Hello,

We rent out and sell greeting equipment for hotel lobbies, showrooms and exhibitions. We need a reception robot that notices a visitor, drives up, turns and nods its head, waves two arms and shows menus on a touchscreen. We expect to sell 200 a year as a middle-priced product.

The screen is the 27-inch touch monitor we already buy. It is 374 x 636 x 40 mm, 6 kg, VESA 100, with a lit area of 336 x 598 mm, and it stands upright. All of the picture must lie between 0.5 and 1.35 m above the floor. Our dock has two charging contacts, 56 mm apart and 165 mm up.

With its arms hanging, the robot must pass an 800 mm doorway, be no longer than 750 mm and no taller than 1.75 m, and weigh at most 60 kg. It works indoors on hard floors at 0.6 m/s or more, with ramps of 5 degrees and sills of 8 mm. It runs six hours on a charge and refills in seven while switched on. It must not drive down stairs, and it must hold on a ramp without power. Staff must be able to push it away when it is off.

People will handle it. A 30 N push at the top of the screen must not lift a wheel. Expect 100 N at an arm's tip or on the base covers, and 50 N against the head. An arm should rise 80 degrees forward within two seconds, yet press with no more than 20 N. Touching something ahead must stop the drive at under 20 N. The emergency stop follows ISO 13850. The battery must come out without lifting the robot, within ten minutes.

The maker is a small equipment builder with machining, sheet metal, welding, plastics and painting. Its suppliers also cast, mould, extrude, print and assemble electronics.

Regards

## Design

## What a lobby asks of it

I size climbing and braking at the 60 kg limit, and tipping at the 50 kg I estimate, because a lighter robot tips more easily.

- **Ramp:** 60 x 9.81 x sin 5° = 51 N along the floor.
- **Push on the screen:** 30 N x 1.2 m = 36 N m.
- **Arm on its stop:** 100 N x 0.467 m = 47 N m.
- **Energy:** 72 W x 6 h = 432 Wh.

## A tall body on a short base

The monitor fixes the torso. Leaning back 10 degrees, its picture runs from 607 to 1,196 mm above the floor. The head goes above it, the arms beside it, and the battery and wheel drives below it.

| Choice | Taken | Alternative | Why it loses |
|---|---|---|---|
| Driven axle | mid-length, castors at four corners | axle 100 mm from one end | turning on the spot, the middle of the far end swings at 566 mm instead of 334 |
| Wheel guidance | upright slide | trailing arm, 100 long, pivot 100 up | 55 N of braking per wheel would shift 55 N of a 134 N tyre load |
| Torso frame | aluminium tube 25 x 25 x 2 | the same in steel | 3.6 m of tube weighs 5.0 kg instead of 1.7, high up |
| Large covers | vacuum-formed ABS | injection moulding | a mould for each of 17 different shells is too much for 200 a year |

The chassis plate is 4 mm steel, where weight helps. The 4.3 kg battery lies behind the axle to balance the screen.

## Keeping the tyres on the floor

Four castors set the height. Each driven wheel slides on two 16 mm rods, 160 apart, in linear bushes. Two springs of 44 N and about 46 N of wheel and slider load each tyre with 134 N. Travel is 20 mm up and 21 down, between rubber buffers and rings.

The castors can swivel inward by their 24 mm trail. The rear pair then touches 214 mm behind the axle. With the centre of mass over the axle, the front castors lift at (491 - 268) N x 0.214 m = 48 N m, against the 36 needed.

## What each axis needs and has

| Axis | Needs | Has, rated / peak |
|---|---|---|
| Wheel | 51 N x 0.0825 m / 2 = 2.1 N m | 5 / 12 N m |
| Shoulder | about 0.9 kg x 9.81 x 0.2 m = 1.8 N m | 4 / 6 N m |
| Head pan | 50 N x 0.15 m = 7.5 N m, briefly | 2.8 / 8.8 N m |
| Head tilt | 1.2 kg, 30 mm out of balance = 0.35 N m | 1.6 / 4.9 N m |

The wheels are hub motors with spring-applied brakes. Without current these give 2 x 4.5 / 0.0825 = 109 N. From 0.7 m/s at 60 kg the robot stops in about 0.16 m, including 30 ms of delay. With the centre of mass about 0.49 m up, this braking tips the robot forward with 54 N m. At 50 kg the rear castors lift at 223 N x 0.203 m = 45 N m, so they rise briefly in a full stop. The whole weight holds 491 N x 0.203 m = 100 N m against overturning; how far the robot leans is to be tested.

## Arms that people pull

A stepper with a 19:1 gearhead turns each arm. Its driver takes a torque limit for each direction, which follows the arm's angle: upward 0.6 N m more than the weight needs, downward 0.6. A jaw coupling separates it from a 15 mm shaft in two 6202 bearings, so that sideways knocks don't reach the gearhead. A hardened 6 mm pin at 24 mm radius is the end stop. With 100 N at the tip it carries 47 / 0.024 = 1.95 kN. It sits 12 mm outside the outer bearing's middle and the bearings are 29 apart, so that bearing sees 1.95 x 41 / 29 = 2.75 kN. The arm's own pull raises this to about 2.9, against 3.75 static. The pin bends with 1,950 N x 3 mm / 21.2 mm³ = 276 N/mm², of well over 1,000 in hardened steel.

## A head with cables through its neck

A bus servo pans the head through a 2:1 gear pair. The shaft runs in two 6805 bearings, and its 14 mm bore takes the leads of the tilt servo and the eyes. The second servo sits in a yoke on top. Toes on the head carrier land on a metal plate at 17 degrees, so that no shell acts as a stop. A guard inside the head's throat runs 1 mm from the shell.

## Holding the screen and sensing the floor

Four M4 screws hold the monitor to two frame strips. Fourteen clamps round its edge draw the chest against it and squeeze the foam gasket from 4 to 2.7 mm.

The yellow skirt is the bumper. Its front stands 6 mm ahead of the cover above. It slides back 4 mm on four stays and opens a switch after 3. Its springs then give 2 x 6.45 = 12.9 N, and with the switch about 15 N.

Lidar looks out of a black gap round the base. Three drop sensors ahead and three behind look down through the same gap. The front ones meet the floor about 290 to 310 mm ahead of the castor pivots, against a stopping distance of 160.

## Making 200 a year

| Pieces | Material | Process |
|---|---|---|
| Skirt, base and torso covers, head shells, arms | ABS | formed with draft over one-sided tools, trimmed, painted |
| Visor | acrylic | formed, routed |
| Blocks and bosses bonded into shells | ABS | filament printing; solvent bonds them |
| Ears, throat guard, microphone holder | PA12 | powder printing |
| Chassis plate | steel S235 | laser-cut, tapped, powder-coated |
| Deck, trays, brackets, yoke | aluminium 5052-H32 | laser-cut; bent where needed |
| Frame | aluminium 6063-T6 tube, 5052 plate | sawn or laser-cut, welded, powder-coated |
| Posts, stays, bearing housings, hubs | aluminium 6061-T6 | turned |
| Wheel sliders | aluminium 6061-T6 | milled |
| Shoulder shafts | 42CrMo4 | turned, blackened |
| Pan gear, pinion | aluminium, brass | turned, hobbed |

Formed shells vary, so many of their frame screws pass 7.5 mm holes under large washers. The seams are set first and the screws tightened afterwards.

Motors, servos, bearings, castors, computers, sensors and the 24 V 22.5 Ah pack are bought.

## Stop circuit and wiring

There are two latching stop buttons, on the back and on the right side panel, with two contacts each. The buttons are wired in series, so that either one drops both of two relays in series, and the wheel brakes close. A held button on the back releases the brakes from the pack, even with the robot off.

Two harnesses rise along the frame and are tied to a bar below the boards. The arms need no wiring. Each wheel lead has a level run that takes up the suspension travel.

## Building and opening it

Chassis, wheels, skirt and front cover come first, then the deck with the upper cover, then the welded frame. Shoulders and neck are built on the bench. Chest and monitor go on as one, followed by boards, side panels, back, head and arms. The battery and rear cover go in last, so they come out first: four screws, then two thumb screws.

## Check against the brief

- **Screen height, dock contacts:** met; 607 to 1,196 mm; contacts 56 apart, 165 up.
- **Size:** met; about 625 wide over the arms, 667 long, 1,560 tall.
- **Mass:** met on an estimate of 50 kg; to be weighed.
- **Speed:** met, 0.7 m/s.
- **Ramp, holding without power:** met, 109 N against 51.
- **8 mm sill:** to be tested; it needs a tyre friction of about 0.5. Higher sills need a run-up.
- **Run time:** met, 540 / 72 = 7.5 h with a new pack and just six hours down to 80% of its capacity, if the robot draws no more than estimated; that is to be measured. A pack of 20 Ah would miss below 90%.
- **Charging:** not shown yet; a 6 A charger takes 22.5 Ah / (6 - 2.4) A = 6.3 h, plus the slow end of the charge, which is to be timed.
- **Stairs:** to be tested, on dark and shiny floors too. A single sensor behind would see only the middle and miss a steeply slanting edge, so each rear corner has its own, which looks 30 degrees outward. It meets the floor 255 mm behind the castor pivot and 145 further out. Backing towards a slanting edge, it sees the drop at least 255 - 24 = 231 mm before a castor gets there, against a stopping distance of 160. Down a 5 degree ramp that grows to 0.7² x 60 / (2 x (109 - 51)) + 0.02 = 0.27 m, so the controller must back down ramps at 0.6 m/s at most, which takes 0.20.
- **Pushing it when off:** met; the held button feeds both brakes 1 A through a 2 A fuse. With a dead pack the brake levers are behind the rear cover.
- **30 N on the screen:** met from the front on a level floor, by calculation. Missed from the side: about 25 N at that height lifts two castors, and the robot leans until a driven wheel reaches the end of its droop. Castors further out could not swivel inside the base, so a larger, ballasted base must carry them, within 750 mm and 60 kg. It must also bear the loads on arm and head below, leaning included; how far out the castors must then touch, and whether those limits leave room for it, is to be worked out.
- **100 N at an arm:** met in bearings and pin; the bonded shells are to be tested. Missed in stability: a level pull of 100 N on a raised arm makes 100 x 1.2 = 120 N m, while the weight holds only 491 N x 0.203 m = 100 N m, so it can overturn the robot. Sideways it holds only 66, so even at a hanging arm's tip 100 x 0.73 = 73 N m is enough.
- **100 N on base covers:** met in the stays: one alone bends with 100 N x 139 mm / 164 mm³ = 85 N/mm², of 240, and pulls its M5 screw with 13.9 / 0.006 = 2.3 kN, of 8; the brackets and the ABS are to be tested.
- **50 N on the head:** met in the neck bearings, with at most 50 x 308 / 27 = 570 N of 2,600 static. On the robot as a whole it makes 50 x 1.44 = 72 N m, which lifts two castors. Missed from the side: with the castors turned inward the weight holds only 491 N x 0.135 m = 66 N m there, so the push can overturn the robot. High on the helmet it makes 50 x 0.12 = 6 N m, more than the tilt servo's 4.9, so the head nods onto its stop; servo and shells are to be tested.
- **Arm rise:** met by calculation, 80 degrees in about 1.5 s. Of the 0.6 N m above the weight, 0.055 kg m² x 7 rad/s² = 0.4 N m starts the arm, and the rest is for the gearhead's friction.
- **Arm force:** met at rest from 120 mm off the shoulder to the tip: the weight and the driver's downward limit make 1.8 + 0.6 = 2.4 N m, and 2.4 / 0.12 = 20 N. With the motor's full 6 N m that would hold only from 390 mm. Missed closer in, where the arm's weight alone reaches 20 N at 90 mm; how to balance it is to be worked out. Impact is to be tested. There is no arm brake, so until it is balanced a raised arm sinks when power fails.
- **Bumper:** not shown yet; by calculation about 15 N, plus a little friction, at the middle of the front, for a shoe, a wall or an upright leg that the robot has seen coming. Level with the cover above, the skirt would leave wall and leg to the cover; 6 mm ahead of it, it still leads by 2 when pressed in. Towards the corners the skirt may bind on its stays; to be tested. After the switch opens, 1 mm of travel is left, far less than the stopping distance. So the controller starts to slow the robot 600 mm before anything that lidar, sonars or depth camera see, and covers the last 100 mm at 25 mm/s. From there it stops in 25 x 0.03 + 25² / (2 x 1,800) = 0.9 mm, if the assumed delay of 30 ms holds; it is to be measured, and the speed lowered to suit. Missed for what they overlook or what steps in later, which is struck harder than 20 N, and for a bar that crosses higher than the skirt's upper edge, 85 mm up, which meets the cover first. How to soften these blows is to be worked out: a skirt with 160 mm of travel would make the robot 667 - 4 + 160 = 823 mm long, over the 750 allowed.
- **ISO 13850:** to be tested. A visitor at the screen can't reach the button on the back, so a second one sits on the right side panel, 650 mm up and 70 mm clear of the arm's tip: the standard wants it at least 0.6 m up, and the chest under the screen is lower. The white back still needs a yellow ground behind its button, and the circuit's performance level, at least c, is to be worked out.
- **Battery change:** the pack slides out behind, without lifting the robot; to be timed.
- **Price:** not costed; to be worked out for 200 a year before release.

## It can still fall on a visitor

The model that follows has neither the larger base nor a balance for the arms yet, and its bumper still strikes too hard what it hasn't seen coming. Its release waits for a cure of all three, and for all else that is still open above.

design.py (build123d, millimetres) builds the pieces and their assembly, and ends with product, the parts list, where each made piece names the folder of its shop programs. Its other words: bodies: what moves as one, the first standing still; joins: how the copies of a body hold; joints: a tree, each at 0 in the pose drawn; stops: copies that meet at the end of a range; couples: gears, screws, belts and cables; followers: pushed along until they touch; rolls: how it runs on the floor; springs: their two ends; cables: drawn only; order: each copy with the way it comes from, and how far; show: about six seconds of the product at work; along: threaded on before the wire is fixed; yearly: how many are made in a year; spec: the ratings, loads, sizes and flows of such a product; drives: what moves each axis; tools: tool points with their payload. Part 1 of 5:

FILE: design.py
"""Reception robot: 27-inch touchscreen, two swinging arms, a head that turns and nods, on a differential drive."""

import math
from bisect import bisect
from collections import defaultdict
from functools import cache

from build123d import *


def sin(a):
    return math.sin(math.radians(a))


def cos(a):
    return math.cos(math.radians(a))


def tan(a):
    return math.tan(math.radians(a))


def both(x, *ys):
    """The same places to the left and to the right."""
    return [(side * x, y) for side in (1, -1) for y in ys]


def four(x, y, about=(0, 0)):
    """The corners of a rectangle, from its half sizes."""
    return [(about[0] + u, about[1] + v) for u, v in both(x, -y, y)]


def ring(r, count=4, start=45):
    return [(r * cos(start + k * 360 / count), r * sin(start + k * 360 / count)) for k in range(count)]


# ================================================================ sizes
# The robot faces -y; its own left is +x.
PAST = 12  # a forming tool runs on so far past the trimmed rim
BOND = 0.1  # glue line
SEAM = 0.5  # gap between two covers
CLEAR = {3: 3.4, 4: 4.5, 5: 5.5, 6: 6.6, 8: 9}  # clearance holes
PILOT = {2.9: 2.3, 4.2: 3.3}  # pilot holes for tapping screws
LEAD_IN = 0.5  # chamfer on bores and shaft ends
CLINCH_HOLE = {3: 4.2, 4: 5.4}  # for self-clinching nuts
TIGHT = 0.02  # holes for pressed pins are reamed so much under size
SLIP = 0.03  # shafts are turned so much under size where a hub or a ring slides on
FLOAT_HOLE, PENNY = 7.5, (4.3, 15, 1.5)  # under a large washer a shell's screw floats 1.6 each way, so that the seams are set before it is tightened
SEAT_DEPTH, SEAT_PLAY = 0.6, 0.2  # routed seats place the bosses in their shells

# ---- base covers
BASE_HALF, BASE_FRONT, BASE_BACK, BASE_Y = 278, -278, 382, 50  # widest on the drive axle, which lies under the centre of mass
BASE_FRONT_R, BASE_SIDE_R, BASE_CORNER_R, BASE_REAR_R = 840, 1660, 170, 80  # in plan four flat arcs and four corners
BASE_DRAFT = 1.5
SKIRT_Z, LOWER_Z, BAND_Z, UPPER_Z, WAIST_Z = 27, 86, 243, 279, 470
SKIRT_WALL, SKIRT_EDGE_R, SKIRT_LIP, SKIRT_LUG_R = 3, 14, 18, 16  # the lip leaves the castors room to swivel
LOWER_WALL, LOWER_EDGE_R, LOWER_LIP = 3, 7, 27
LIP_X = 220  # at the sides the front cover's lip reaches in so far, to lie on its stays
UPPER_WALL, WAIST_EDGE_R = 3, 8
UPPER_ROWS = [  # z, front, back, half width; radius of the front (hollow if negative), of sides and back, of the front and the rear corners
    (UPPER_Z - PAST, BASE_FRONT, BASE_BACK - 1, 275, BASE_FRONT_R, BASE_SIDE_R, BASE_CORNER_R, BASE_REAR_R),
    (UPPER_Z + 27, -267, 371, 271, 900, 1800, 156, 77),
    (UPPER_Z + 65, -249, 354, 263, 1200, 2000, 126, 71),
    (UPPER_Z + 103, -226, 332, 251, 2600, 2700, 86, 61),
    (UPPER_Z + 147, -199, 305, 235, -5000, 5000, 42, 47),
    (WAIST_Z, -180, 280, 217, -4000, 10000, 24, 30),
]
WAIST_FRONT, WAIST_BACK, WAIST_GAP = -201, 234, 1.5  # the opening in which the torso stands
LINER_WALL, LINER_INSET = 2, 12
ISLAND_HALF, ISLAND_FRONT, ISLAND_BACK, ISLAND_R, ISLAND_DRAFT = 205, -140, BASE_BACK - 50, 50, 5  # hides the posts
SONAR_X, SONAR_Z, SONAR_PITCH, SONAR_D, SONAR_HOLE, SONAR_RIM = 154, 171, 29, 16, 16.5, 20
REAR_SONAR_X, RECEIVER_Z, RECEIVER_D, RECEIVER_SCREWS = 110, 212, 10, ring(14, 2, 90)  # what it backs and docks by
SENSOR_BOSS_D, SENSOR_BOSS_H, SENSOR_FLANGE = 10, 9, 5  # the sensors are screwed to bonded bosses
DOCK_Z, DOCK_X, DOCK_D, DOCK_H, DOCK_SHANK, DOCK_THREAD, DOCK_BACK, DOCK_SEAT = 165, 28, 22, 9, 8, 13, BASE_BACK - 16, BASE_BACK - 8  # charging contacts

# ---- chassis
PLATE_Z, PLATE_T, PLATE_INSET = 100, 4, 24
PLATE_TOP = PLATE_Z + PLATE_T
DECK_Z, DECK_T, DECK_INSET = 281, 3, 12
DECK_TOP = DECK_Z + DECK_T
DECK_WINDOW, DECK_WINDOWS_Y = (190, 56, 15), (-88, 190)  # for the cables; width, length, corner
POST_D, POSTS = 20, both(135, -115) + both(120, 205)  # inboard of the frame's tubes, so that a straight driver reaches their screws
STAY_D, COVER_STAYS, LINER_STAYS, SKIRT_STAYS = 12, both(234, -56) + both(228, -142), both(226, 196), both(234, -112, 222)
COVER_PITCH = 50
COVER_SCREWS = four(250, COVER_PITCH / 2, (0, BASE_Y))
BRACKET_W, BRACKET_H, BRACKET_FOOT, BRACKET_NUT, BRACKET_SCREWS = 24, 22, 40, 14, both(6.5, 33)  # hold the rear cover; from the cover inward
BRACKET_SIDE_Y, BRACKET_BACK_X = 108, 160  # from the middle of the axle
CASTORS = both(140, -177) + both(178, 288)  # as far into the corners as they can swivel, with the bumper pressed in
CASTOR_D, CASTOR_W, CASTOR_TRAIL, CASTOR_PLATE, CASTOR_T = 75, 25, 24, (60, 60), 2.5
CASTOR_HOLES = four(24, 24)
WHEEL_D, WHEEL_W, TRACK, AXLE_D, AXLE_FLATS = 165, 46, 440, 16, 14
BRAKE_D, BRAKE_W, WHEEL_ROOM = 84, 32, 5
LEVER_LENGTH, LEVER_W, LEVER_T, LEVER_RING, LEVER_SEAT, LEVER_THROW = 115, 14, 4, 76, 8, 30  # each brake's hand release; its seat is taken from the brake's outer face
GUIDE_X, GUIDE_Y, DROOP, BUMP = 148, 80, 21, 20  # each wheel slides upright on two rods, so that its torque neither lifts nor jacks it
ROD_D, ROD_LENGTH, ROD_SEAT, ROD_THREAD, ROD_HOLE = 16, 155, 12, 16, 18
GUIDE_D, GUIDE_LENGTH, GUIDE_FLANGE, GUIDE_FLANGE_T, GUIDE_HOLES = 28, 70, 37, 6, ring(19)  # LMK16L
RING_D, RING_T = 24, 3  # of rubber, on which the wheel hangs at full droop
SLIDER_T, SLIDER_EAR, SLIDER_EAR_T, CROWN_HALF, CROWN_WALL_T = 25, 15, 22, 36, 10
CLAMP_PITCH, CLAMP_T, CLAMP_GAP = 30, 8, 0.2
BUFFER_Y, BUFFER_D, BUFFER_H, BUFFER_STUD = 50, 20, 10, 15
SPRING_D, SPRING_WIRE, SPRING_COILS, SPRING_FITTED, SPRING_FREE = 25, 2, 7, 45, 68  # 44 N; two and the wheel's weight load each tyre with 134 N, so that half the robot's weight is on the tyres
BATTERY, BATTERY_Y = (140, 230, 85), 170  # behind the axle, against the screen's weight; each size may be 1 off
FOAM, FOAM_FITTED = (80, 20, 8), 5.5  # pads squeeze the pack from above, from one side and from both ends, with about 30 N each
BATTERY_X, STRAP_INSIDE = -FOAM_FITTED / 2, (BATTERY[0] + FOAM_FITTED, BATTERY[2] + FOAM_FITTED)
PLATE_WINDOWS = [(-185, (100, 56)), (-55, (180, 100))]  # y, size
HOLDER_T, STRAP_W, HOLDER_LIP, FOAM_Z = 2, 25, 30, 19  # battery tray, straps and brackets
STRAP_SCREWS = four(86, 45, (0, BATTERY_Y))
BATTERY_BACK, STOP_FOOT, STOP_SLOT = BATTERY_Y + BATTERY[1] / 2, 30, 6  # the stop is pushed against the pack, and clamped in its slots
LIP_Y, STOP_Y = BATTERY_BACK - BATTERY[1] - FOAM_FITTED, BATTERY_BACK + FOAM_FITTED
THUMB_SCREWS = both(40, STOP_Y + 17)
DRIVER, DRIVER_AT, DRIVER_HOLES = (104, 97, 31), (70, -6), four(59, 36)
LIDAR_Y, LIDAR_Z, LIDAR_D, LIDAR_H, LIDAR_HOLES = -205, 232, 76, 41, ring(28)
LIDAR_T, LIDAR_WEB, LIDAR_FEET, LIDAR_HOLE = 3, 42, four(24, 9, (0, 68)), LIDAR_D + 4
DROP_X, DROP_BODY, DROP_PITCH = 150, (29.5, 13, 13.5), 37
DROP_INSET, DROP_Z, DROP_LEAN, DROP_TURN = 41, 301, 40, 30  # those at the rear corners look so far outward
DROP_HOLDER, DROP_NOTCH, DROP_SCREWS = (48, 26), 35, both(19, 44)  # from the base's outline inward
WHEEL_LEADS, BUMPER_LEAD, GROMMET_HOLE = both(110, BASE_Y - 72), (-68, -195), 16
CHASSIS_BOARD, CHASSIS_BOARD_AT = (150, 110), (-62, 101)
CHASSIS_PLUGS = {
    **{name: (13 * k - 57, -47) for k, name in enumerate(["sonar 1", "sonar 2", "sonar 3", "drop 1", "drop 2", "drop 3"])},
    **{name: (13 * k - 57, 47) for k, name in enumerate(["drop 4", "sonar 4", "sonar 5", "receiver"])},
    "relays": (27, -47), "left brake": (45, -47), "right brake": (57, -47), "stop": (-2, 47), "dock": (22, 47), "socket": (48, 47),
    "navigator": (-62, 0), "driver": (-40, 33), "supply": (66, -6), "charge": (66, 18), "release": (50, -8), "bumper": (-62, -24),
    "drop 5": (64, 40), "drop 6": (-68, 22), "side stop": (0, 25),
}
CONVERTER_AT, CONVERTER_HOLES = (78, 105), both(43, 0)
FUSES, FUSES_AT, FUSES_HOLES = (80, 56, 36), (106, 282), both(46, 0)  # beside the battery, behind the rear cover
RELAYS, RESISTOR_AT, RESISTOR_HOLES = [(-120, -42), (-30, -42), (-75, -42)], (-75, 22), [(-19.85, -10.7), (19.85, 10.7)]  # first, second and precharge relay
STANDOFF_D, STANDOFF_H, BOARD_T, BOARD_EDGE = 4.2, 8, 1.6, 5

# ---- bumper: the skirt slides back on its stays, against two springs, and opens a switch after 3 mm
BUMPER_TRAVEL, BUMPER_GAP, BUMPER_Z = 4, 1, 70
SKIRT_FRONT = BASE_FRONT - BUMPER_TRAVEL - 2  # ahead of the fixed cover even when pressed in, so that a wall meets the skirt first
SKIRT_STAY_D, SPIGOT_D, SPIGOT_H, SLOT_PLAY, SKIRT_WASHER = 16, 10, 4, 0.6, (5.3, 20, 1.2)
STRIKER_W, STRIKER_H, STRIKER_Y, STRIKER_POCKET, NOSE_X, NOSE_R, NOSE_H = 116, 14, -262, 5, 12, 4, 2
HOLD_Y, HOLD_DEPTH, HOLD_T, HOLD_POST, HOLD_SCREWS = STRIKER_Y + BUMPER_TRAVEL + NOSE_H, 36, 6, 16, both(31, -229)  # the carrier of switch and springs
RETURN_X, RETURN_D, RETURN_WIRE, RETURN_COILS, RETURN_FITTED, RETURN_FREE = 50, 7, 0.6, 7, 20, 26  # 4.3 N each; 15 N trips the switch
TRIP_Y, TRIP_Z = -247, 78  # the middle of the V3 switch, and its seat
MICROSWITCH_LEVER_L = 27.8  # body length
MICROSWITCH_LEVER_H = 15.9  # body height
MICROSWITCH_LEVER_T = 10.3  # body thickness
MICROSWITCH_LEVER_HOLE = 3.1  # mounting holes
MICROSWITCH_LEVER_HX = 22.2  # holes' distance along the body
MICROSWITCH_LEVER_HY = 10.3  # holes' distance across the body
MICROSWITCH_LEVER_PLUNGER = 6.3  # plunger's place along the body, from its middle
MICROSWITCH_LEVER_FREE = 10.75  # plunger's top above the body's middle, free
MICROSWITCH_LEVER_TAB = 4.8  # width of the push-on terminals
MICROSWITCH_LEVER_TAB_T = 0.5  # terminals' thickness
MICROSWITCH_LEVER_TAB_L = 8  # terminals' length
MICROSWITCH_LEVER_HINGE = -11.5  # lever's hinge along the body, from its middle
MICROSWITCH_LEVER_TILT = 6.89  # lever's slope when free
MICROSWITCH_LEVER_LEVER = 26  # lever's length from its hinge to its tip or to the roller's axis
MICROSWITCH_LEVER_ROLLER = 0  # roller's diameter, 0 for a plain lever
TRIP = (MICROSWITCH_LEVER_L, MICROSWITCH_LEVER_H, MICROSWITCH_LEVER_T)
TRIP_HOLES = [(way * MICROSWITCH_LEVER_HX / 2, -way * MICROSWITCH_LEVER_HY / 2) for way in (-1, 1)]

# ---- torso shells
TORSO_W, TORSO_R, TORSO_Y, TORSO_Z = 392, 130, 65, 1168  # the barrel top and its axis
FRONT_LEAN, FRONT_LENGTH, FRONT_WALL = 10, 784, 3
BACK_LEAN, BACK_LENGTH, BACK_WALL = 3, 715, 3
LIT_W, LIT_H, SCREEN_V = 336, 598, -291  # v runs up the face from where the barrel begins
BEZEL_W, BEZEL_H, BEZEL_R, BEZEL_DEPTH, BEZEL_RUN, BEZEL_EDGE_R = 366, 628, 16, 8, 10, 6
MIC_W, MIC_H, MIC_V = 116, 10, 48
SCAN_W, SCAN_H, SCAN_V, SCAN_BEVEL = 84, 17, -643, 2  # the depth camera's window
SCAN_SCREWS, SCAN_HOLDER, SCAN_FLOOR = both(SCAN_W / 2 + 8, 0), (114, 36, 27), 7
SCAN_LENS, SCAN_DOWN = (6.3, -6.3), 20  # up the chest and behind its wall; the camera looks so far below level, and sees the floor from 380 before the base
SIDE_X, SIDE_TAPER, SIDE_EDGE_R, SIDE_FOOT_R, SIDE_DRAFT, SIDE_WALL = 229, 0.9, 70, 14, 3, 3
SIDE_GROWTH, SIDE_FLARE = 10.5, 0.7  # the outline before its edge is rounded, so that the rim meets the white shells
SHOULDER_Z, BOSS_X, BOSS_D, BOSS_DRAFT, BOSS_EDGE_R, BOSS_HOLE = 1198, 238, 118, 15, 6, 64
KEY_HOLE = 5  # under the boss, for the key that frees the arm's hub
HATCH, HATCH_V, HATCH_T, HATCH_OPENING = (250, 460), -345, 1.5, (220, 396)
REAR_STRIPS_V = (-130, -560)
BACK_SCREWS, HATCH_SCREWS = both(138, *REAR_STRIPS_V), both(100, *REAR_STRIPS_V)
STOP_AT, SWITCH_AT, SOCKET_AT, PANEL_D, SOCKET_D, STOP_TRAVEL = (0, -55), (-50, -635), (50, -635), 22, 16, 5
RELEASE_AT, RELEASE_TRAVEL = (-45, -55), 3  # while this button is held, the brakes are off
SIDE_STOP_AT = (-100, -518)  # the second stop button, on the right side panel: y and z from the barrel's axis, below the arm's reach
SPEAKERS, SPEAKER_HOLES = both(95, -55), four(26.5, 26.5)
GRILLE = [(0, 0), *ring(10, 6, 0), *ring(20, 12, 0)]
FAN_V, FAN_HOLES, VENT_W, VENT_PITCH = 130, four(35.75, 35.75), 4, 8

# ---- torso frame
TUBE, TUBE_WALL, TUBE_R, FRAME_X = 25, 2, 2.5, 165  # of aluminium, to keep the mass low down
FRAME_SIDE = FRAME_X + TUBE / 2
FOOT_T, FOOT_W, FOOT_LUG = 6, 40, 14
FOOT_TOP = DECK_TOP + FOOT_T
STRIP_T, STRIP_W, WELD_LAND = 6, 25, 5  # plates give their M4 threads 1.5 diameters
GASKET_T, GASKET_FITTED, GASKET_W = 4, 2.7, 8
MONITOR, MONITOR_FLANGE, VESA = (374, 636, 40), 14, 100
GLASS_DEPTH = BEZEL_DEPTH + FRONT_WALL + GASKET_FITTED  # depths are taken from the outer faces
FLANGE_DEPTH, STRIP_DEPTH = GLASS_DEPTH + MONITOR_FLANGE, GLASS_DEPTH + MONITOR[2]
BLOCK_L, BLOCK_W, BLOCK_GAP, BLOCK_PITCH, BLOCK_X = 30, 8, 0.3, 130, 95  # five down each side of the monitor, two above and two below; their height sets the gasket's squeeze
GRIP_W, GRIP_T, GRIP_LAP = 20, 2, 9  # a clamp on each block bears behind the gasket, with 22 N
RAIL_DEPTH, UPRIGHT_DEPTH = STRIP_DEPTH + STRIP_T + TUBE / 2, BACK_WALL + STRIP_T + TUBE / 2
RAIL_LENGTH, UPRIGHT_LENGTH = 895, 900
LOW_STRIP_V, CHEST_BOSS_X, STUB_D, STUB_FOOT_D = -715, 125, 18, 30
FRONT_STRIPS_V = (SCREEN_V + VESA / 2, SCREEN_V - VESA / 2, LOW_STRIP_V)
SIDE_STRIP_Z, LOW_STUBS_Y, HIGH_STUB_Z, HIGH_STUBS_Y = 600, (-60, 130), 1112, (30, 110)
TRAY, TRAY_V, TRAY_T, TRAY_LIP = (2 * FRAME_SIDE, 340), -345, 2, 14
TRAY_SCREWS, TAB = both(135, -148, 148), (27, 24)  # inboard of the rear uprights, for a straight driver
HARNESS_Z, TIE_BAR_Y, TIE_BAR_HALF, TIES, TIE_SPAN = 62, -260, 152, both(122, 0), 40  # from the tray's middle
HOST, HOST_AT = (146, 102), (-70, 85)
NAVIGATOR, NAVIGATOR_AT = (120, 90), (0, -85)
BODY_BOARD, BODY_BOARD_AT = (120, 90), (82, 85)
BODY_PLUGS = {"left shoulder": (-36, 36), "head": (-12, 36), "pan": (10, 36), "right shoulder": (36, 36), "host": (-30, -36), "supply": (34, -35)}
NECK_PLATE_Z, NECK_PLATE_HALF = 1242, 86
CHEST_BLOCK_AT = (144, -45)  # from the neck's axis

# ---- shoulders, measured outward from the frame's side
ARM_BACK, ARM_FORWARD, OVERRUN = 30, 90, 3
MOTOR_W, MOTOR_LENGTH, MOTOR_PILOT, MOTOR_SHAFT, MOTOR_HOLES = 42.3, 104, 22, 8, four(15.5, 15.5)  # NEMA 17
HOUSING_D, HOUSING_FLANGE_D, HOUSING_FLANGE_T, HOUSING_LOW, HOUSING_LENGTH, HOUSING_THROAT = 60, 84, 6, -26, 47.5, 30
HOUSING_HOLES, HOUSING_CLOCK = ring(36, 4, 0), (ARM_FORWARD - ARM_BACK) / 2
MOTOR_PLATE_T, MOTOR_SPIGOT, MOTOR_PLATE_BORE, MOTOR_PLATE_HOLES, MOTOR_PLATE_THREAD, MOTOR_GRIP = 6, 2, 27, ring(25.5, 4, 0), 9, 2.8
MOTOR_FACE = HOUSING_LOW - MOTOR_PLATE_T
COUPLING_D, COUPLING_LENGTH, COUPLING_BORE, COUPLING_HUB, COUPLING_Z = 25, 30, 10, 12, MOTOR_FACE + 4
COUPLING_SCREWS, KEY_ACCESS = (COUPLING_Z + 7, COUPLING_Z + COUPLING_LENGTH - 7), 6
ARM_BEARING, ARM_SEAT, ARM_SPACER, SHAFT_COLLAR = (15, 35, 11), 4, 18, 20  # 6202: 2.9 kN of its static 3.75 with 100 N at the arm's end
ARM_SEAT_END = ARM_SEAT + 2 * ARM_BEARING[2] + ARM_SPACER
CIRCLIP_T, CIRCLIP_GROOVE, CIRCLIP_SLOT = 1.5, 37, 1.6  # DIN 472, 35
HOME_Z, HOME_TURN, HOME_FLAT, HOME_FLAT_W, HOME_GAP, HOME_LENGTH = (ARM_SEAT + ARM_SEAT_END) / 2, 60, 2, 12, 0.8, 30  # an M8 x 1 switch sees a flat on the collar
HUB_D, HUB_BORE, HUB_NOSE, HUB_LENGTH, HUB_PILOT, HUB_HOLES, HUB_SCREW = 60, 14, 4.5, 18.5, 20, ring(16), 10.5
HUB_HOLE, FLAT, FLAT_W = HUB_PILOT + 0.3, 1, 8
ARM_PIN, ARM_PIN_SEAT, STOP_R, STOP_PLAY, STOP_SLOT_DEPTH = (6, 16), 11, 24, 0.5, 6  # bears 100 N at the arm's end

# ---- arms; x runs from the shoulder to the tip
ARM_X, ARM_WALL, ARM_SUNK = 264, 2.5, 6  # the seam; each half's axis lies behind it, for draft
ARM_ROWS = [(-67, 0, 0), (-40, 53, 34), (0, 66, 45), (60, 68, 50), (170, 62, 53), (300, 47, 44), (410, 28, 26), (450, 18, 15), (467, 0, 0)]  # x, half width, height
ARM_ROOT, ARM_FLOOR, ARM_RAMP = 24, 8, (42, 86)  # depth of the inner half at the root and below it
PAD_ROWS, PAD_SIDE_R, PAD_T, PAD_EDGE_R = ((140, 52), (404, 11)), 800, 6, 5  # x and radius of each end
PAD_SEAT, PAD_PLAY = ARM_FLOOR - 0.5, 0.2  # a shallow seat locates the pad
CAP_Z, CAP_SLOPE, CAP_WALL, ARM_ACCESS = 32, 3, 1.5, 46  # the cap's rim lies in a plane
ARM_PLATE_D, ARM_PLATE_T = 96, 3
ARM_RIBS_X, ARM_RIB_T = (110, 340), 4

# ---- collar and neck
COLLAR_Z = NECK_PLATE_Z + STRIP_T
COLLAR_W, COLLAR_D, COLLAR_WALL, COLLAR_DRAFT, COLLAR_EDGE_R = 228, 160, 2.5, 3, 9  # at the brow
COLLAR_BROW_Z, COLLAR_TOP_Z, COLLAR_FLANGE = 1296, 1320, (266, 174)
COLLAR_SCREWS = four(125, 50)
NECK_D, NECK_TOP_Z, NECK_EDGE_R, NECK_BLEND = 120, 1326, 3.5, 2.5
NECK_HOLE = (53, 47)  # half axes; it follows the head, too closely for a finger
CAMERA_Z, CAMERA_HOLE, CAMERA_Y, CAMERA_HOLES = 1287, 11, -54, four(14, 14)
CAMERA_FEET = both(14, -68)
PAN_RANGE, TILT_RANGE = 45, 15
PAN_BEARING, PAN_SPACER = (25, 37, 7), 20  # 6805; the neck's heights are taken from the neck plate's top
PAN_SEAT_END = 2 * PAN_BEARING[2] + PAN_SPACER
PAN_HOUSING_D, PAN_SPIGOT, PAN_FLANGE_D, PAN_FLANGE_T, PAN_THROAT = 54, 42, 80, 5, 33
PAN_HOLES, PAN_CAP_HOLES, PAN_CAP_T, PAN_CAP_THREAD = ring(34), ring(23, 4, 0), 2, 8
PAN_BORE, PAN_SHOULDER, PAN_TOP_D, PAN_TOP_T, YOKE_HOLES = 14, 28.5, 46, 6, ring(18)
MODULE, GEAR_TEETH, PINION_TEETH, GEAR_W, BACKLASH, GEAR_BORE, PINION_BORE = 1, 72, 36, 8, 0.15, 24, 6
HORN_D, PINION_COLLAR, PINION_RECESS = 20, 26, 2  # the pinion is centred on the horn's disc
MESH_HOLE, MESH_RANGE = 5, 0.7  # the pan servo is shifted so far each way to set the mesh
GEAR_DISTANCE, GEAR_HUB, GEAR_TOP, GEAR_SCREW_Z = MODULE * (GEAR_TEETH + PINION_TEETH) / 2, 62, -STRIP_T - 1, -STRIP_T - 8.5
PAN_PIN, PAN_PIN_SEAT, PAN_STOP_R = (4, 16), 12, 27
SERVO_L, SERVO_W, SERVO_AXIS, SERVO_EAR_T, SERVO_UP, SERVO_DOWN = 40.4, 20, 10.1, 2.5, 10, 26.7  # standard 40 x 20 case
SERVO_MIDDLE = SERVO_AXIS - SERVO_L / 2
SERVO_HOLES, HORN_FACE, HORN_HOLES = four(24.75, 5, (SERVO_MIDDLE, 0)), 16.5, ring(7)
GEAR_Z = -STRIP_T - HORN_FACE  # upper face of both wheels; the servo hangs under the neck plate
PAN_LOW = GEAR_Z - GEAR_W - 2

# ---- head; measured from its middle, where the two axes cross
HEAD_Z, HEAD_HALF_W, HEAD_R, HEAD_WALL, HEAD_OPEN = 1440, 136, 121, 2.5, 78  # depth
THROAT = (57, 51)  # half axes of the opening for the neck
GUARD, GUARD_GAP, GUARD_WALL, GUARD_HOLE, GUARD_PILLARS = (70, 82), 1, 2, 48, [(0, -32), (0, 32)]  # closes that opening at every tilt
VISOR_LOW, VISOR_HIGH, VISOR_HALF_LOW, VISOR_HALF, VISOR_HALF_HIGH, VISOR_R = -49, 59, 104, 118, 98, 22
VISOR_WALL, VISOR_LAP, VISOR_BACK = 2, 3, 48
EYE_X, EYE_Z, EYE_D, PUPIL_D, GLINT_D, GLINT_AT = 39.5, 3, 49, 35, 17, (8.5, 7.5)
EYE_DOME_R, EYE_T, PUPIL_T, EYE_BOSS_H, EYE_HOLES, EYE_BOARD_D = 130, 10, 4, 6, both(18, 0), 48
EYE_PLUG = 8  # the eye board's two sockets lie so far above and below its middle
EAR_W, EAR_H, EAR_PROUD = 88, 122, 3
HELMET_HALF_W, HELMET_HALF_D, HELMET_H, HELMET_WALL = 150, 143, 130, 2.5
HELMET_AT, HELMET_RIM, HELMET_TOP, BRIM_Y, BRIM_SLOPE = (0, -5, -11), 10, 112.5, -30, 30
CROWN_PROUD, CROWN_WALL = 0.5, 2.5
PEG_X, PEG_D, PEG_BARB, PEG_GROMMET = 48, 8, 0.6, 12  # the crown pulls off two grommets
YOKE_T, YOKE_HALF, YOKE_W, YOKE_LOW, YOKE_HIGH = 3, 33, 46, -48, 21
TAPPED_STRIP, TAPPED_STRIP_SHIFT = (10, 22, 4), 1  # the servos' nuts, as no spanner fits there
CARRIER_HALF, CARRIER_Z, CHEEK_HALF, CHEEK_LOW, TONGUE = YOKE_HALF + HORN_FACE, 76, 30, -32, (78, 150)
STOP_PLATE, TOE_HALF, TOE_H, TOE_R = (112, 108), 64, 12, 5  # the cheeks' toes land on this plate at 17 degrees of tilt, so that no shell takes the load
TILT_BEARING, TILT_FLANGE, TILT_PIN_HOLE = (8, 16, 5), (18, 1.1), 6.1  # F688
TILT_SEAT, TILT_WASHER = TILT_BEARING[1] - TIGHT / 2, 1.6  # N7
RIB_Y, RIB_T, RIB_SCREWS, HELMET_SCREWS, HELMET_STAY = 55, 12, four(26, 66), four(26, 28), 20

LOW = (Align.CENTER, Align.CENTER, Align.MIN)
HIGH = (Align.CENTER, Align.CENTER, Align.MAX)
OVER = Rot(180, 0, 0)

BARREL = Pos(0, TORSO_Y, TORSO_Z)
FRONT = BARREL * Rot(90 - FRONT_LEAN, 0, 0) * Pos(0, 0, TORSO_R)  # on the chest: y up along it, z out of it
BACK = BARREL * Rot(0, 0, 180) * Rot(90 - BACK_LEAN, 0, 0) * Pos(0, 0, TORSO_R)
NECK = Pos(0, TORSO_Y, COLLAR_Z)
HEAD = Pos(0, TORSO_Y, HEAD_Z)
CAP = Pos(0, 0, CAP_Z) * Rot(0, -CAP_SLOPE, 0)  # on the arm
SHOULDERS = [Pos(0, TORSO_Y, SHOULDER_Z) * Rot(0, 0, a) * Rot(0, 90, 0) for a in (0, 180)]  # left, right: x down, z outward


def rail_y(z):
    """The middle of the front rails at a height."""
    return TORSO_Y - (TORSO_R - RAIL_DEPTH) / cos(FRONT_LEAN) + (z - TORSO_Z) * tan(FRONT_LEAN)


def upright_y(z):
    return TORSO_Y + (TORSO_R - UPRIGHT_DEPTH) / cos(BACK_LEAN) - (z - TORSO_Z) * tan(BACK_LEAN)


def board_holes(size, about=(0, 0)):
    return four(size[0] / 2 - BOARD_EDGE, size[1] / 2 - BOARD_EDGE, about)


def shifted(points, by):
    return [(x + by[0], y + by[1]) for x, y in points]


def front_corner():
    """The centre of the base's left front corner, which touches the front arc and the side arc."""
    front, side = Vector(0, BASE_FRONT + BASE_FRONT_R), Vector(BASE_HALF - BASE_SIDE_R, BASE_Y)
    a, b, c = BASE_FRONT_R - BASE_CORNER_R, BASE_SIDE_R - BASE_CORNER_R, (side - front).length
    return front + a * (side - front).normalized().rotate(Axis.Z, math.degrees(math.acos((a**2 + c**2 - b**2) / (2 * a * c))))


def on_rim(x, turn=0, inset=0):
    """A place on the floor under the base's outline, with y inward: at the front, or on the side that is so far round."""
    reach, r = {0: (BASE_Y - BASE_FRONT, BASE_FRONT_R), 180: (BASE_BACK - BASE_Y, BASE_SIDE_R)}.get(turn, (BASE_HALF, BASE_SIDE_R))
    centre = (0, r - reach)
    if x and not turn:
        centre, r = (math.copysign(front_corner().X, x), front_corner().Y - BASE_Y), BASE_CORNER_R
    return Pos(0, BASE_Y) * Rot(0, 0, turn) * Pos(*centre) * Rot(0, 0, math.degrees(math.asin((x - centre[0]) / (r - inset)))) * Pos(0, inset - r, 0)


def rear_corner():
    """The centre of the base's left rear corner, which touches the back arc and the side arc."""
    back, side = Vector(0, BASE_BACK - BASE_SIDE_R), Vector(BASE_HALF - BASE_SIDE_R, BASE_Y)
    a, c = BASE_SIDE_R - BASE_REAR_R, (side - back).length
    return back + a * (side - back).normalized().rotate(Axis.Z, -math.degrees(math.acos(c / (2 * a))))


def cover_inset(z):
    return (z - LOWER_Z) * tan(BASE_DRAFT)


def on_base(x, z, turn=0):
    """A place on the lower cover: z out of it, y up."""
    return on_rim(x, turn, cover_inset(z)) * Pos(0, 0, z) * Rot(90 - BASE_DRAFT, 0, 0)


def in_plan(frames, points):
    """Where the points of each frame lie, seen from above."""
    return [tuple((at * Pos(q)).position)[:2] for at in frames for q in points]


def on_monitor(along, turn):
    """A place on the monitor's edge, at the back of its flange, with y outward: at the top, or on the side that is so far round."""
    return Pos(0, SCREEN_V, -FLANGE_DEPTH) * Rot(0, 0, turn) * Pos(along, MONITOR[turn % 180 == 0] / 2)


def on_visor(x, z):
    """A place on the visor: z out of it, y up."""
    a, r = HEAD_HALF_W - HEAD_WALL - BOND, HEAD_R - HEAD_WALL - BOND
    y = -math.sqrt(r**2 * (1 - (x / a) ** 2) - z**2)
    out = Vector(x / a**2, y / r**2, z / r**2)
    return Location(Plane((x, y, z), x_dir=Vector(0, 0, 1).cross(out), z_dir=out))


SONARS = [on_base(x, SONAR_Z) for x in (-SONAR_X, 0, SONAR_X)]
REAR_SONARS, RECEIVER = [on_base(x, SONAR_Z, 180) for x in (REAR_SONAR_X, -REAR_SONAR_X)], on_base(0, RECEIVER_Z, 180)
BRACKETS = [
    on_rim(x, turn, LOWER_WALL + cover_inset(PLATE_TOP + BRACKET_H) + BOND) * Pos(0, 0, PLATE_TOP)
    for x, turn in ((BRACKET_SIDE_Y, 90), (-BRACKET_BACK_X, 180), (BRACKET_BACK_X, 180), (-BRACKET_SIDE_Y, 270))
]
BRACKET_FACE = Location((0, 0, BRACKET_NUT), (90, 0, 0))  # on a bracket: its nut's axis, outward
DROPS = [
    *[on_rim(x) for x in (-DROP_X, 0, DROP_X)],
    on_rim(0, 180),
    *[Pos(side * rear_corner().X, rear_corner().Y) * Rot(0, 0, 180 - side * DROP_TURN) * Pos(0, -BASE_REAR_R) for side in (1, -1)],
]
DROP_SENSOR = Location((0, DROP_INSET, DROP_Z), (-DROP_LEAN, 0, 0))
DOCKS = [Pos(x, DOCK_SEAT, DOCK_Z) * Rot(-90, 0, 0) for x in (DOCK_X, -DOCK_X)]
EYES = [on_visor(x, EYE_Z) for x in (EYE_X, -EYE_X)]
CAMERA = Pos(0, CAMERA_Y, CAMERA_Z - COLLAR_Z) * Rot(90, 0, 0)  # the back of its board, from the neck
CHASSIS_STANDOFFS = board_holes(CHASSIS_BOARD, CHASSIS_BOARD_AT)
TRAY_STANDOFFS = [*board_holes(HOST, HOST_AT), *board_holes(NAVIGATOR, NAVIGATOR_AT), *board_holes(BODY_BOARD, BODY_BOARD_AT)]
CASTOR_BOLTS = [q for at in CASTORS for q in shifted(CASTOR_HOLES, at)]
GUIDES, BUFFERS = four(GUIDE_X, GUIDE_Y, (0, BASE_Y)), four(GUIDE_X, BUFFER_Y, (0, BASE_Y))
SKIRT_SLOTS = shifted(SKIRT_STAYS, (0, -BUMPER_TRAVEL / 2))
RETURN_SEATS = [Location((x, STRIKER_Y - STRIKER_POCKET, BUMPER_Z), (-90, 0, 0)) for x in (RETURN_X, -RETURN_X)]  # in the striker: z along each spring
TRIP_SEAT = Pos(0, TRIP_Y, TRIP_Z) * OVER  # under the carrier, with the lever to the front
BEZEL_BLOCKS = [on_monitor(k * BLOCK_PITCH, turn) for turn in (90, 270) for k in range(-2, 3)] + [on_monitor(x, 180) for x in (BLOCK_X, -BLOCK_X)]
BROW_BLOCKS, BLOCK_SCREW = [on_monitor(x, 0) for x in (BLOCK_X, -BLOCK_X)], (0, BLOCK_GAP + BLOCK_W / 2)
SCAN_AIM = Location((0, *SCAN_LENS), (FRONT_LEAN + SCAN_DOWN, 0, 0))  # the depth camera's face, from the window's middle on the chest's inner face
FUSE_BLOCK = Location((*FUSES_AT, PLATE_TOP), 90)
BACK_HOLES = [*BACK_SCREWS, *HATCH_SCREWS, *[q for at in SPEAKERS for q in shifted(GRILLE, at)]]
DECK_SCREWS = [*shifted(CONVERTER_HOLES, CONVERTER_AT), *shifted(DRIVER_HOLES, DRIVER_AT), *RELAYS]
RESISTOR_SCREWS = shifted(RESISTOR_HOLES, RESISTOR_AT)
KEY_AT = (FRAME_SIDE + ARM_SEAT_END + HUB_SCREW, 0, SHOULDER_Z - TORSO_Z - BOSS_D / 2)  # on the side panel
SIDE_STOP = Location(Plane((-SIDE_X - SIDE_STOP_AT[1] * tan(SIDE_TAPER), *SIDE_STOP_AT), x_dir=(0, -1, 0), z_dir=(-cos(SIDE_TAPER), 0, -sin(SIDE_TAPER))))  # on the right side panel: z out of it, y up
PAN_SERVO_SCREWS = shifted(SERVO_HOLES, (0, GEAR_DISTANCE))
MIC_TURN, MIC_HOLES, MIC_HOLDER_T = math.degrees(math.asin(MIC_V / TORSO_R)), both(66, 0), 9


# ================================================================ outlines and bodies that several pieces share
def base_plan(z=0, inset=0, front=BASE_FRONT, back=BASE_BACK, half=BASE_HALF, front_r=BASE_FRONT_R, side_r=BASE_SIDE_R, corner_r=BASE_CORNER_R, rear_r=BASE_REAR_R):
    """The base's outline at height z: four flat arcs and four corners."""
    arcs = [((0, back - side_r), side_r), ((half - side_r, BASE_Y), side_r), ((side_r - half, BASE_Y), side_r), ((0, front + front_r), front_r)]
    with BuildSketch(Plane.XY.offset(z)) as s:
        Rectangle(3 * BASE_HALF, 3 * BASE_BACK)
        for (x, y), r in arcs:
            with Locations(Location((x, y), math.degrees(math.atan2(y, x)))):
                Circle(abs(r - inset), mode=Mode.INTERSECT if r > 0 else Mode.SUBTRACT)
        fillet(s.vertices().group_by(Axis.Y)[0], corner_r - inset)
        fillet(s.vertices().group_by(Axis.Y)[-1], rear_r - inset)
    return s.sketch


def lip_opening(front):
    """The opening inside the lower cover's lip."""
    with BuildSketch(Plane.XY.offset(BAND_Z)) as s:
        add(base_plan(0, LOWER_LIP))
        if front:
            Rectangle(2 * LIP_X, 2 * BASE_HALF, mode=Mode.INTERSECT)
            fillet([v for v in s.vertices() if abs(v.X) > LIP_X - 1], 20)
    return s.sketch


def skirt_opening():
    """The opening under the base, with a lug for each stay."""
    with BuildSketch(Plane.XY.offset(SKIRT_Z)) as s:
        add(base_plan(0, SKIRT_LIP))
        for x, y in SKIRT_SLOTS:
            with Locations((x + math.copysign(SKIRT_LUG_R, x), y)):
                SlotOverall(4 * SKIRT_LUG_R, 2 * SKIRT_LUG_R, mode=Mode.SUBTRACT)
        fillet([v for v in s.vertices() for x, y in SKIRT_SLOTS if abs(abs(v.Y - y) - SKIRT_LUG_R) < 1e-3 and v.X / x > 1.01], 4)
    return s.sketch


def skirt_slots():
    """They run on the stays' spigots, and their ends are the bumper's stops."""
    with BuildSketch(Plane.XY.offset(SKIRT_Z)) as s:
        with Locations(*SKIRT_SLOTS):
            SlotOverall(SPIGOT_D + BUMPER_TRAVEL + 0.1, SPIGOT_D + SLOT_PLAY, rotation=90)
    return s.sketch


def bent(points, t, plane=Plane.XZ):
    """The section of a sheet with square bends of radius t; the metal lies to the left of the line."""
    line = [Vector(*q) for q in points]
    lefts = [Vector(0, 0, t).cross((b - a).normalized()) for a, b in zip(line, line[1:])]
    far = [q + a + b for q, a, b in zip(line, [Vector(), *lefts], [*lefts, Vector()])]
    with BuildSketch(plane) as s:
        with BuildLine():
            Polyline(*line, *far[::-1], close=True)
        make_face()
        for k in range(1, len(line) - 1):
            inner, outer = (far[k], line[k]) if lefts[k - 1].cross(lefts[k]).Z > 0 else (line[k], far[k])
            fillet(s.vertices().sort_by_distance(inner)[0], t)
            fillet(s.vertices().sort_by_distance(outer)[0], 2 * t)
    return s.sketch


def hat(inside, high, foot, t):
    """A hat section that stands on its two feet."""
    half = inside / 2
    return bent([(-half - foot, 0), (-half, 0), (-half, high), (half, high), (half, 0), (half + foot, 0)], t)


def drop(rows, side_r):
    """A teardrop outline: two circles on the x axis, and two flat arcs that touch both."""
    (x0, r0), (x1, r1) = rows
    x = ((side_r - r0) ** 2 - (side_r - r1) ** 2 + (x1 - x0) ** 2) / (2 * (x1 - x0))
    y = math.sqrt((side_r - r0) ** 2 - x**2)
    with BuildSketch() as s:
        for way, mode in ((1, Mode.ADD), (-1, Mode.INTERSECT)):
            with Locations(Location((x0 + x, way * y), 90 * way)):
                Circle(side_r, mode=mode)
        fillet(s.vertices().sort_by(Axis.X)[0], r0)
        fillet(s.vertices().sort_by(Axis.X)[-1], r1)
    return s.sketch


def turned(outer, inner=()):
    """The half section of a turned piece from its steps (diameter, from z, to z), outside and inside."""
    with BuildSketch(Plane.XZ) as s:
        for steps, mode in ((outer, Mode.ADD), (inner, Mode.SUBTRACT)):
            for d, z0, z1 in steps:
                with Locations((0, z0)):
                    Rectangle(d / 2, z1 - z0, align=Align.MIN, mode=mode)
    return s.sketch


def rims(part, *circles):
    """The round edges about the z axis, each named by its diameter and height."""
    edges = part.edges().filter_by(GeomType.CIRCLE)
    return [e for e in edges for d, z in circles if abs(2 * e.radius - d) < 1e-3 and (e.arc_center - Vector(0, 0, z)).length < 1e-3]


def toothed(teeth, z):
    """An involute spur wheel of 20 degrees, with a tooth on +x."""
    pitch = MODULE * teeth / 2
    base, root, tip = pitch * cos(20), pitch - 1.25 * MODULE, pitch + MODULE

    def involute(r):
        a = math.acos(min(base / r, 1))
        return math.tan(a) - a

    radii = [root + (tip - root) * k / 4 for k in range(5)]
    halves = [math.degrees((math.pi * MODULE / 2 - BACKLASH) / (2 * pitch) + involute(pitch) - involute(r)) for r in radii]
    flanks = [[(r * cos(360 * k / teeth + way * a), r * sin(360 * k / teeth + way * a)) for r, a in zip(radii, halves)][::-way] for k in range(teeth) for way in (-1, 1)]
    edges = [e for a, b in zip(flanks, flanks[1:] + flanks[:1]) for e in (Edge.make_spline(a), Edge.make_line(a[-1], b[0]))]
    return Pos(0, 0, z) * Face(Wire(edges))


# ================================================================ base covers
# Each formed cover is its body less the same body one wall smaller; the smaller one is the forming tool.
@cache
def skirt_body(inset):
    with BuildPart() as p:
        loft([base_plan(z, inset + (LOWER_Z - z) * tan(2 * BASE_DRAFT), SKIRT_FRONT) for z in (SKIRT_Z + inset, LOWER_Z + PAST)], ruled=True)
        fillet(p.faces().sort_by(Axis.Z)[0].edges(), SKIRT_EDGE_R - inset)
    return p.part


def make_skirt():
    with BuildPart() as p:
        add(skirt_body(0))
        split(bisect_by=Plane.XY.offset(LOWER_Z - BUMPER_GAP), keep=Keep.BOTTOM)
        add(skirt_body(SKIRT_WALL), mode=Mode.SUBTRACT)
        extrude(skirt_opening(), 2 * SKIRT_WALL, both=True, mode=Mode.SUBTRACT)
        extrude(skirt_slots(), 2 * SKIRT_WALL, both=True, mode=Mode.SUBTRACT)
    return p.part


def make_striker():
    """Bonded into the skirt's front: a pocket for each spring, and the nose that presses the switch's lever.."""
    with BuildPart() as p:
        with BuildSketch(Plane.XY.offset(BUMPER_Z)):
            with Locations((0, STRIKER_Y)):
                Rectangle(STRIKER_W, STRIKER_Y - SKIRT_FRONT, align=(Align.CENTER, Align.MAX))
            with Locations((NOSE_X, STRIKER_Y + NOSE_H - NOSE_R)):
                Circle(NOSE_R)
        extrude(amount=STRIKER_H / 2, both=True)
        add(skirt_body(SKIRT_WALL).moved(Pos(0, BOND, 0)), mode=Mode.INTERSECT)
        with Locations(*RETURN_SEATS):
            Cylinder((RETURN_D + 1) / 2, RETURN_FITTED, align=LOW, mode=Mode.SUBTRACT)
    return p.part


@cache
def lower_body(inset):
    with BuildPart() as p:
        loft([base_plan(z, inset + (z - LOWER_Z) * tan(BASE_DRAFT)) for z in (LOWER_Z - PAST, BAND_Z - inset)], ruled=True)
        fillet(p.faces().sort_by(Axis.Z)[-1].edges(), LOWER_EDGE_R - inset)
    return p.part


def lower_half(keep):
    """The lower cover parts at the sides. The seam is."""
    with BuildPart() as p:
        add(lower_body(0))
        split(bisect_by=Plane.XY.offset(LOWER_Z))
        add(lower_body(LOWER_WALL), mode=Mode.SUBTRACT)
        extrude(lip_opening(keep < 0), 2 * LOWER_WALL, both=True, mode=Mode.SUBTRACT)
        split(bisect_by=Plane((0, BASE_Y + keep * SEAM / 2, 0), z_dir=(0, keep, 0)))
        with Locations(*(SONARS if keep < 0 else REAR_SONARS)), GridLocations(0, SONAR_PITCH, 1, 2):
            CounterSinkHole(SONAR_HOLE / 2, SONAR_RIM / 2, 10, 90)
    return p.part


def make_front_cover():
    with BuildPart() as p:
        add(lower_half(-1))
        with Locations(Pos(0, 0, BAND_Z)), Locations(*COVER_STAYS):
            Hole(CLEAR[5] / 2, 2 * LOWER_WALL)
    return p.part


def make_rear_cover():
    """Four screws from outside free it, and it slides off backward: the way to battery and fuses.."""
    with BuildPart() as p:
        add(lower_half(1))
        with Locations(*DOCKS):
            Hole(DOCK_D / 2 + SEAM, 10)
        with Locations(RECEIVER):
            Hole((RECEIVER_D + SEAM) / 2, 10)
        with Locations(*[at * BRACKET_FACE for at in BRACKETS]):
            Hole(CLEAR[5] / 2, 10)
    return p.part


def make_sensor_boss():
    with BuildPart() as p:
        Cylinder(SENSOR_BOSS_D / 2, SENSOR_BOSS_H, align=HIGH)
        Hole(PILOT[2.9] / 2)
    return p.part


@cache
def liner_body(inset):
    """The island that closes the lidar gap behind, on the gap's floor."""
    with BuildPart() as p:
        with BuildSketch(Plane.XY.offset(BAND_Z)):
            with Locations((0, (ISLAND_FRONT + ISLAND_BACK) / 2)):
                RectangleRounded(2 * (ISLAND_HALF - inset), ISLAND_BACK - ISLAND_FRONT - 2 * inset, ISLAND_R - inset)
        extrude(amount=DECK_Z - BAND_Z + PAST, taper=ISLAND_DRAFT)
    return p.part


def make_liner():
    with BuildPart() as p:
        add(liner_body(0))
        extrude(base_plan(BAND_Z, LINER_INSET), LINER_WALL)
        split(bisect_by=Plane.XY.offset(DECK_Z - SEAM), keep=Keep.BOTTOM)
        add(liner_body(LINER_WALL), mode=Mode.SUBTRACT)
        with Locations(Pos(0, 0, BAND_Z)):
            with Locations(*COVER_STAYS, *LINER_STAYS):
                Hole(CLEAR[5] / 2, 5)
            with Locations((0, LIDAR_Y)):
                Hole(LIDAR_HOLE / 2, 5)
    return p.part


@cache
def upper_body(inset):
    with BuildPart() as p:
        loft([base_plan(row[0], inset * 1.07, *row[1:]) for row in UPPER_ROWS])  # the wall leans, so its level cut is wider
        if inset:
            split(bisect_by=Plane.XY.offset(WAIST_Z - inset), keep=Keep.BOTTOM)
        fillet(p.faces().sort_by(Axis.Z)[-1].edges(), WAIST_EDGE_R - inset)
    return p.part


def waist_opening():
    with BuildSketch(Plane.XY.offset(WAIST_Z + 1)) as s:
        with Locations((0, (WAIST_FRONT + WAIST_BACK) / 2)):
            RectangleRounded(TORSO_W + 2 * WAIST_GAP, WAIST_BACK - WAIST_FRONT, 6)
    return s.sketch


def make_upper_cover():
    with BuildPart() as p:
        add(upper_body(0))
        split(bisect_by=Plane.XY.offset(UPPER_Z))
        add(upper_body(UPPER_WALL), mode=Mode.SUBTRACT)
        extrude(waist_opening(), -80, mode=Mode.SUBTRACT)
    return p.part


@cache
def make_cover_block():
    """Bonded into the upper cover."""
    with BuildPart() as p:
        with Locations((COVER_SCREWS[0][0] + 10, BASE_Y, DECK_TOP)):
            Box(40, COVER_PITCH + 20, 18, align=LOW)
        add(upper_body(UPPER_WALL).moved(Pos(-BOND, 0, 0)), mode=Mode.INTERSECT)
        with Locations(Pos(0, 0, DECK_TOP)), Locations(*COVER_SCREWS[:2]):
            Hole(PILOT[4.2] / 2, 20)
    return p.part


def make_dock_block():
    """Insulating carrier of the charging contacts, bonded into the rear cover.."""
    with BuildPart() as p:
        with Locations((0, DOCK_BACK + 10, DOCK_Z)):
            Box(2 * DOCK_X + 40, 20, 36)
        add(lower_body(LOWER_WALL).moved(Pos(0, -BOND, 0)), mode=Mode.INTERSECT)
        with Locations(*DOCKS):
            Cylinder(DOCK_D / 2 + 0.2, 10, align=LOW, mode=Mode.SUBTRACT)
            Hole(DOCK_SHANK / 2 + 0.2, 20)
    return p.part


def make_dock_contact():
    """Its shank passes through the block, so that the terminal is clamped on metal.."""
    low = DOCK_BACK - DOCK_SEAT
    with BuildPart() as p:
        revolve(turned([(DOCK_SHANK, low, 0), (DOCK_D, 0, DOCK_H)], [(5, low, low + DOCK_THREAD)]), Axis.Z)
        chamfer(rims(p.part, (DOCK_D, DOCK_H)), 1)
    return p.part


# ================================================================ torso shells
def barrel_body(length, lean, inset, width):
    """A flat face on z = 0 that runs down from y = 0, and above it the barrel as far as its crest."""
    r, end = TORSO_R - inset, 90 - lean / 2
    floor = TORSO_R * (sin(lean) - 1) - PAST
    with BuildPart() as p:
        with BuildSketch(Plane.YZ):
            with BuildLine():
                crest = (r * sin(end), r * cos(end) - TORSO_R)
                RadiusArc((0, -inset), crest, r)
                Polyline(crest, (crest[0] + 0.3, floor), (-length - 2 * PAST, floor), (-length - PAST, -inset), (0, -inset))
            make_face()
        extrude(amount=width / 2, both=True)
    return p.part


def crest_depth(lean):
    """Where chest and back are trimmed, to meet on top of the barrel."""
    return TORSO_R * (sin(lean) - 1) + SEAM


def collar_notch(lean):
    """The cut-out round the collar, seen square to the chest or the back."""
    r = TORSO_R - FRONT_WALL
    start = r * sin(math.degrees(math.acos((COLLAR_D / 2 + 3) / r)) - lean)
    with BuildSketch() as s:
        with Locations((0, start + 40)):
            RectangleRounded(COLLAR_W + 6, 80, COLLAR_EDGE_R + 2)
    return s.sketch

@cache
def chest_body(inset, width):
    grow = inset * tan(math.degrees(math.atan2(BEZEL_DEPTH, BEZEL_RUN)) / 2)
    with BuildPart() as p:
        add(barrel_body(FRONT_LENGTH, FRONT_LEAN, inset, width))
        for depth, run in ((0, 0), (BEZEL_DEPTH, BEZEL_RUN)):  # the bevelled frame of the screen
            with BuildSketch(Plane.XY.offset(-inset - depth)):
                with Locations((0, SCREEN_V)):
                    RectangleRounded(BEZEL_W + 2 * (grow - run), BEZEL_H + 2 * (grow - run), BEZEL_R + grow - run)
        loft(ruled=True, mode=Mode.SUBTRACT)
        floor = p.faces().filter_by(Plane.XY).sort_by_distance((0, SCREEN_V, -inset - BEZEL_DEPTH))[0]
        slopes = [f for f in p.faces() if f != floor and any(e in floor.edges() for e in f.edges())]
        brow = [e for f in slopes for e in f.edges() if e.bounding_box().min.Z > 1 - inset - BEZEL_DEPTH]
        fillet(brow, BEZEL_EDGE_R - inset)
        fillet(floor.edges(), BEZEL_EDGE_R / 2 + inset)
    return p.part


def chest_windows():
    """Screen, depth camera's window and microphone slot."""
    with BuildSketch() as s:
        with Locations((0, SCREEN_V)):
            RectangleRounded(LIT_W, LIT_H, 4)
        with Locations((0, SCAN_V)):
            SlotOverall(SCAN_W, SCAN_H)
        with Locations((0, MIC_V)):
            with BuildSketch(mode=Mode.PRIVATE) as slot:
                Rectangle(MIC_W, MIC_H)
                fillet(slot.vertices().group_by(Axis.Y)[0], 7)
                fillet(slot.vertices().group_by(Axis.Y)[-1], 2.5)
            add(slot.sketch)
    return s.sketch


def make_chest():
    with BuildPart() as p:
        add(chest_body(0, TORSO_W))
        split(bisect_by=Plane.XY.offset(crest_depth(FRONT_LEAN)))
        split(bisect_by=Plane.XZ.offset(FRONT_LENGTH), keep=Keep.BOTTOM)
        add(chest_body(FRONT_WALL, TORSO_W + 2 * PAST), mode=Mode.SUBTRACT)
        extrude(chest_windows(), -30, mode=Mode.SUBTRACT)
        extrude(collar_notch(FRONT_LEAN), -TORSO_R, mode=Mode.SUBTRACT)
        chamfer([e for e in p.edges() if abs(e.center().Z) < 1e-3 and abs(e.center().Y - SCAN_V) < SCAN_H and abs(e.center().X) < SCAN_W], SCAN_BEVEL)
        with Locations(Pos(0, 0, SEAT_DEPTH - FRONT_WALL)), Locations(*both(CHEST_BOSS_X, LOW_STRIP_V)):
            Cylinder(STUB_FOOT_D / 2 + SEAT_PLAY, FRONT_WALL, align=HIGH, mode=Mode.SUBTRACT)
    return p.part


def back_openings():
    """Hatch, stop button, brake release, main switch and charging socket.."""
    with BuildSketch() as s:
        with Locations((0, HATCH_V)):
            RectangleRounded(*HATCH_OPENING, 12)
        with Locations(STOP_AT, RELEASE_AT, SWITCH_AT):
            Circle(PANEL_D / 2 + 0.15)
        with Locations(SOCKET_AT):
            Circle(SOCKET_D / 2 + 0.15)
    return s.sketch


def make_back():
    with BuildPart() as p:
        add(barrel_body(BACK_LENGTH, BACK_LEAN, 0, TORSO_W))
        split(bisect_by=Plane.XY.offset(crest_depth(BACK_LEAN)))
        split(bisect_by=Plane.XZ.offset(BACK_LENGTH), keep=Keep.BOTTOM)
        add(barrel_body(BACK_LENGTH, BACK_LEAN, BACK_WALL, TORSO_W + 2 * PAST), mode=Mode.SUBTRACT)
        extrude(back_openings(), -10, mode=Mode.SUBTRACT)
        extrude(collar_notch(BACK_LEAN), -TORSO_R, mode=Mode.SUBTRACT)
        with Locations(*BACK_HOLES):
            Hole(CLEAR[4] / 2, 10)
        with Locations(*SPEAKERS), Locations(*SPEAKER_HOLES):
            Hole(CLEAR[3] / 2, 10)
    return p.part


def make_hatch():
    """With the fan's outlet above and the air inlet below.."""
    with BuildPart() as p:
        with BuildSketch():
            RectangleRounded(*HATCH, 16)
            for k in range(-4, 5):
                with Locations((0, FAN_V + k * VENT_PITCH)):
                    SlotOverall(2 * round(math.sqrt(37**2 - (k * VENT_PITCH) ** 2)), VENT_W, mode=Mode.SUBTRACT)
            with Locations((0, -FAN_V)), GridLocations(80, VENT_PITCH, 2, 8):
                SlotOverall(70, VENT_W, mode=Mode.SUBTRACT)
            with Locations(*shifted(HATCH_SCREWS, (0, -HATCH_V)), *shifted(FAN_HOLES, (0, FAN_V))):
                Circle(CLEAR[4] / 2, mode=Mode.SUBTRACT)
        extrude(amount=HATCH_T)
    return p.part


def make_screen_gasket():
    with BuildPart() as p:
        with BuildSketch():
            RectangleRounded(LIT_W + 2 + 2 * GASKET_W, LIT_H + 2 + 2 * GASKET_W, 4 + GASKET_W)
            RectangleRounded(LIT_W + 2, LIT_H + 2, 4, mode=Mode.SUBTRACT)
        extrude(amount=GASKET_T)
    return p.part
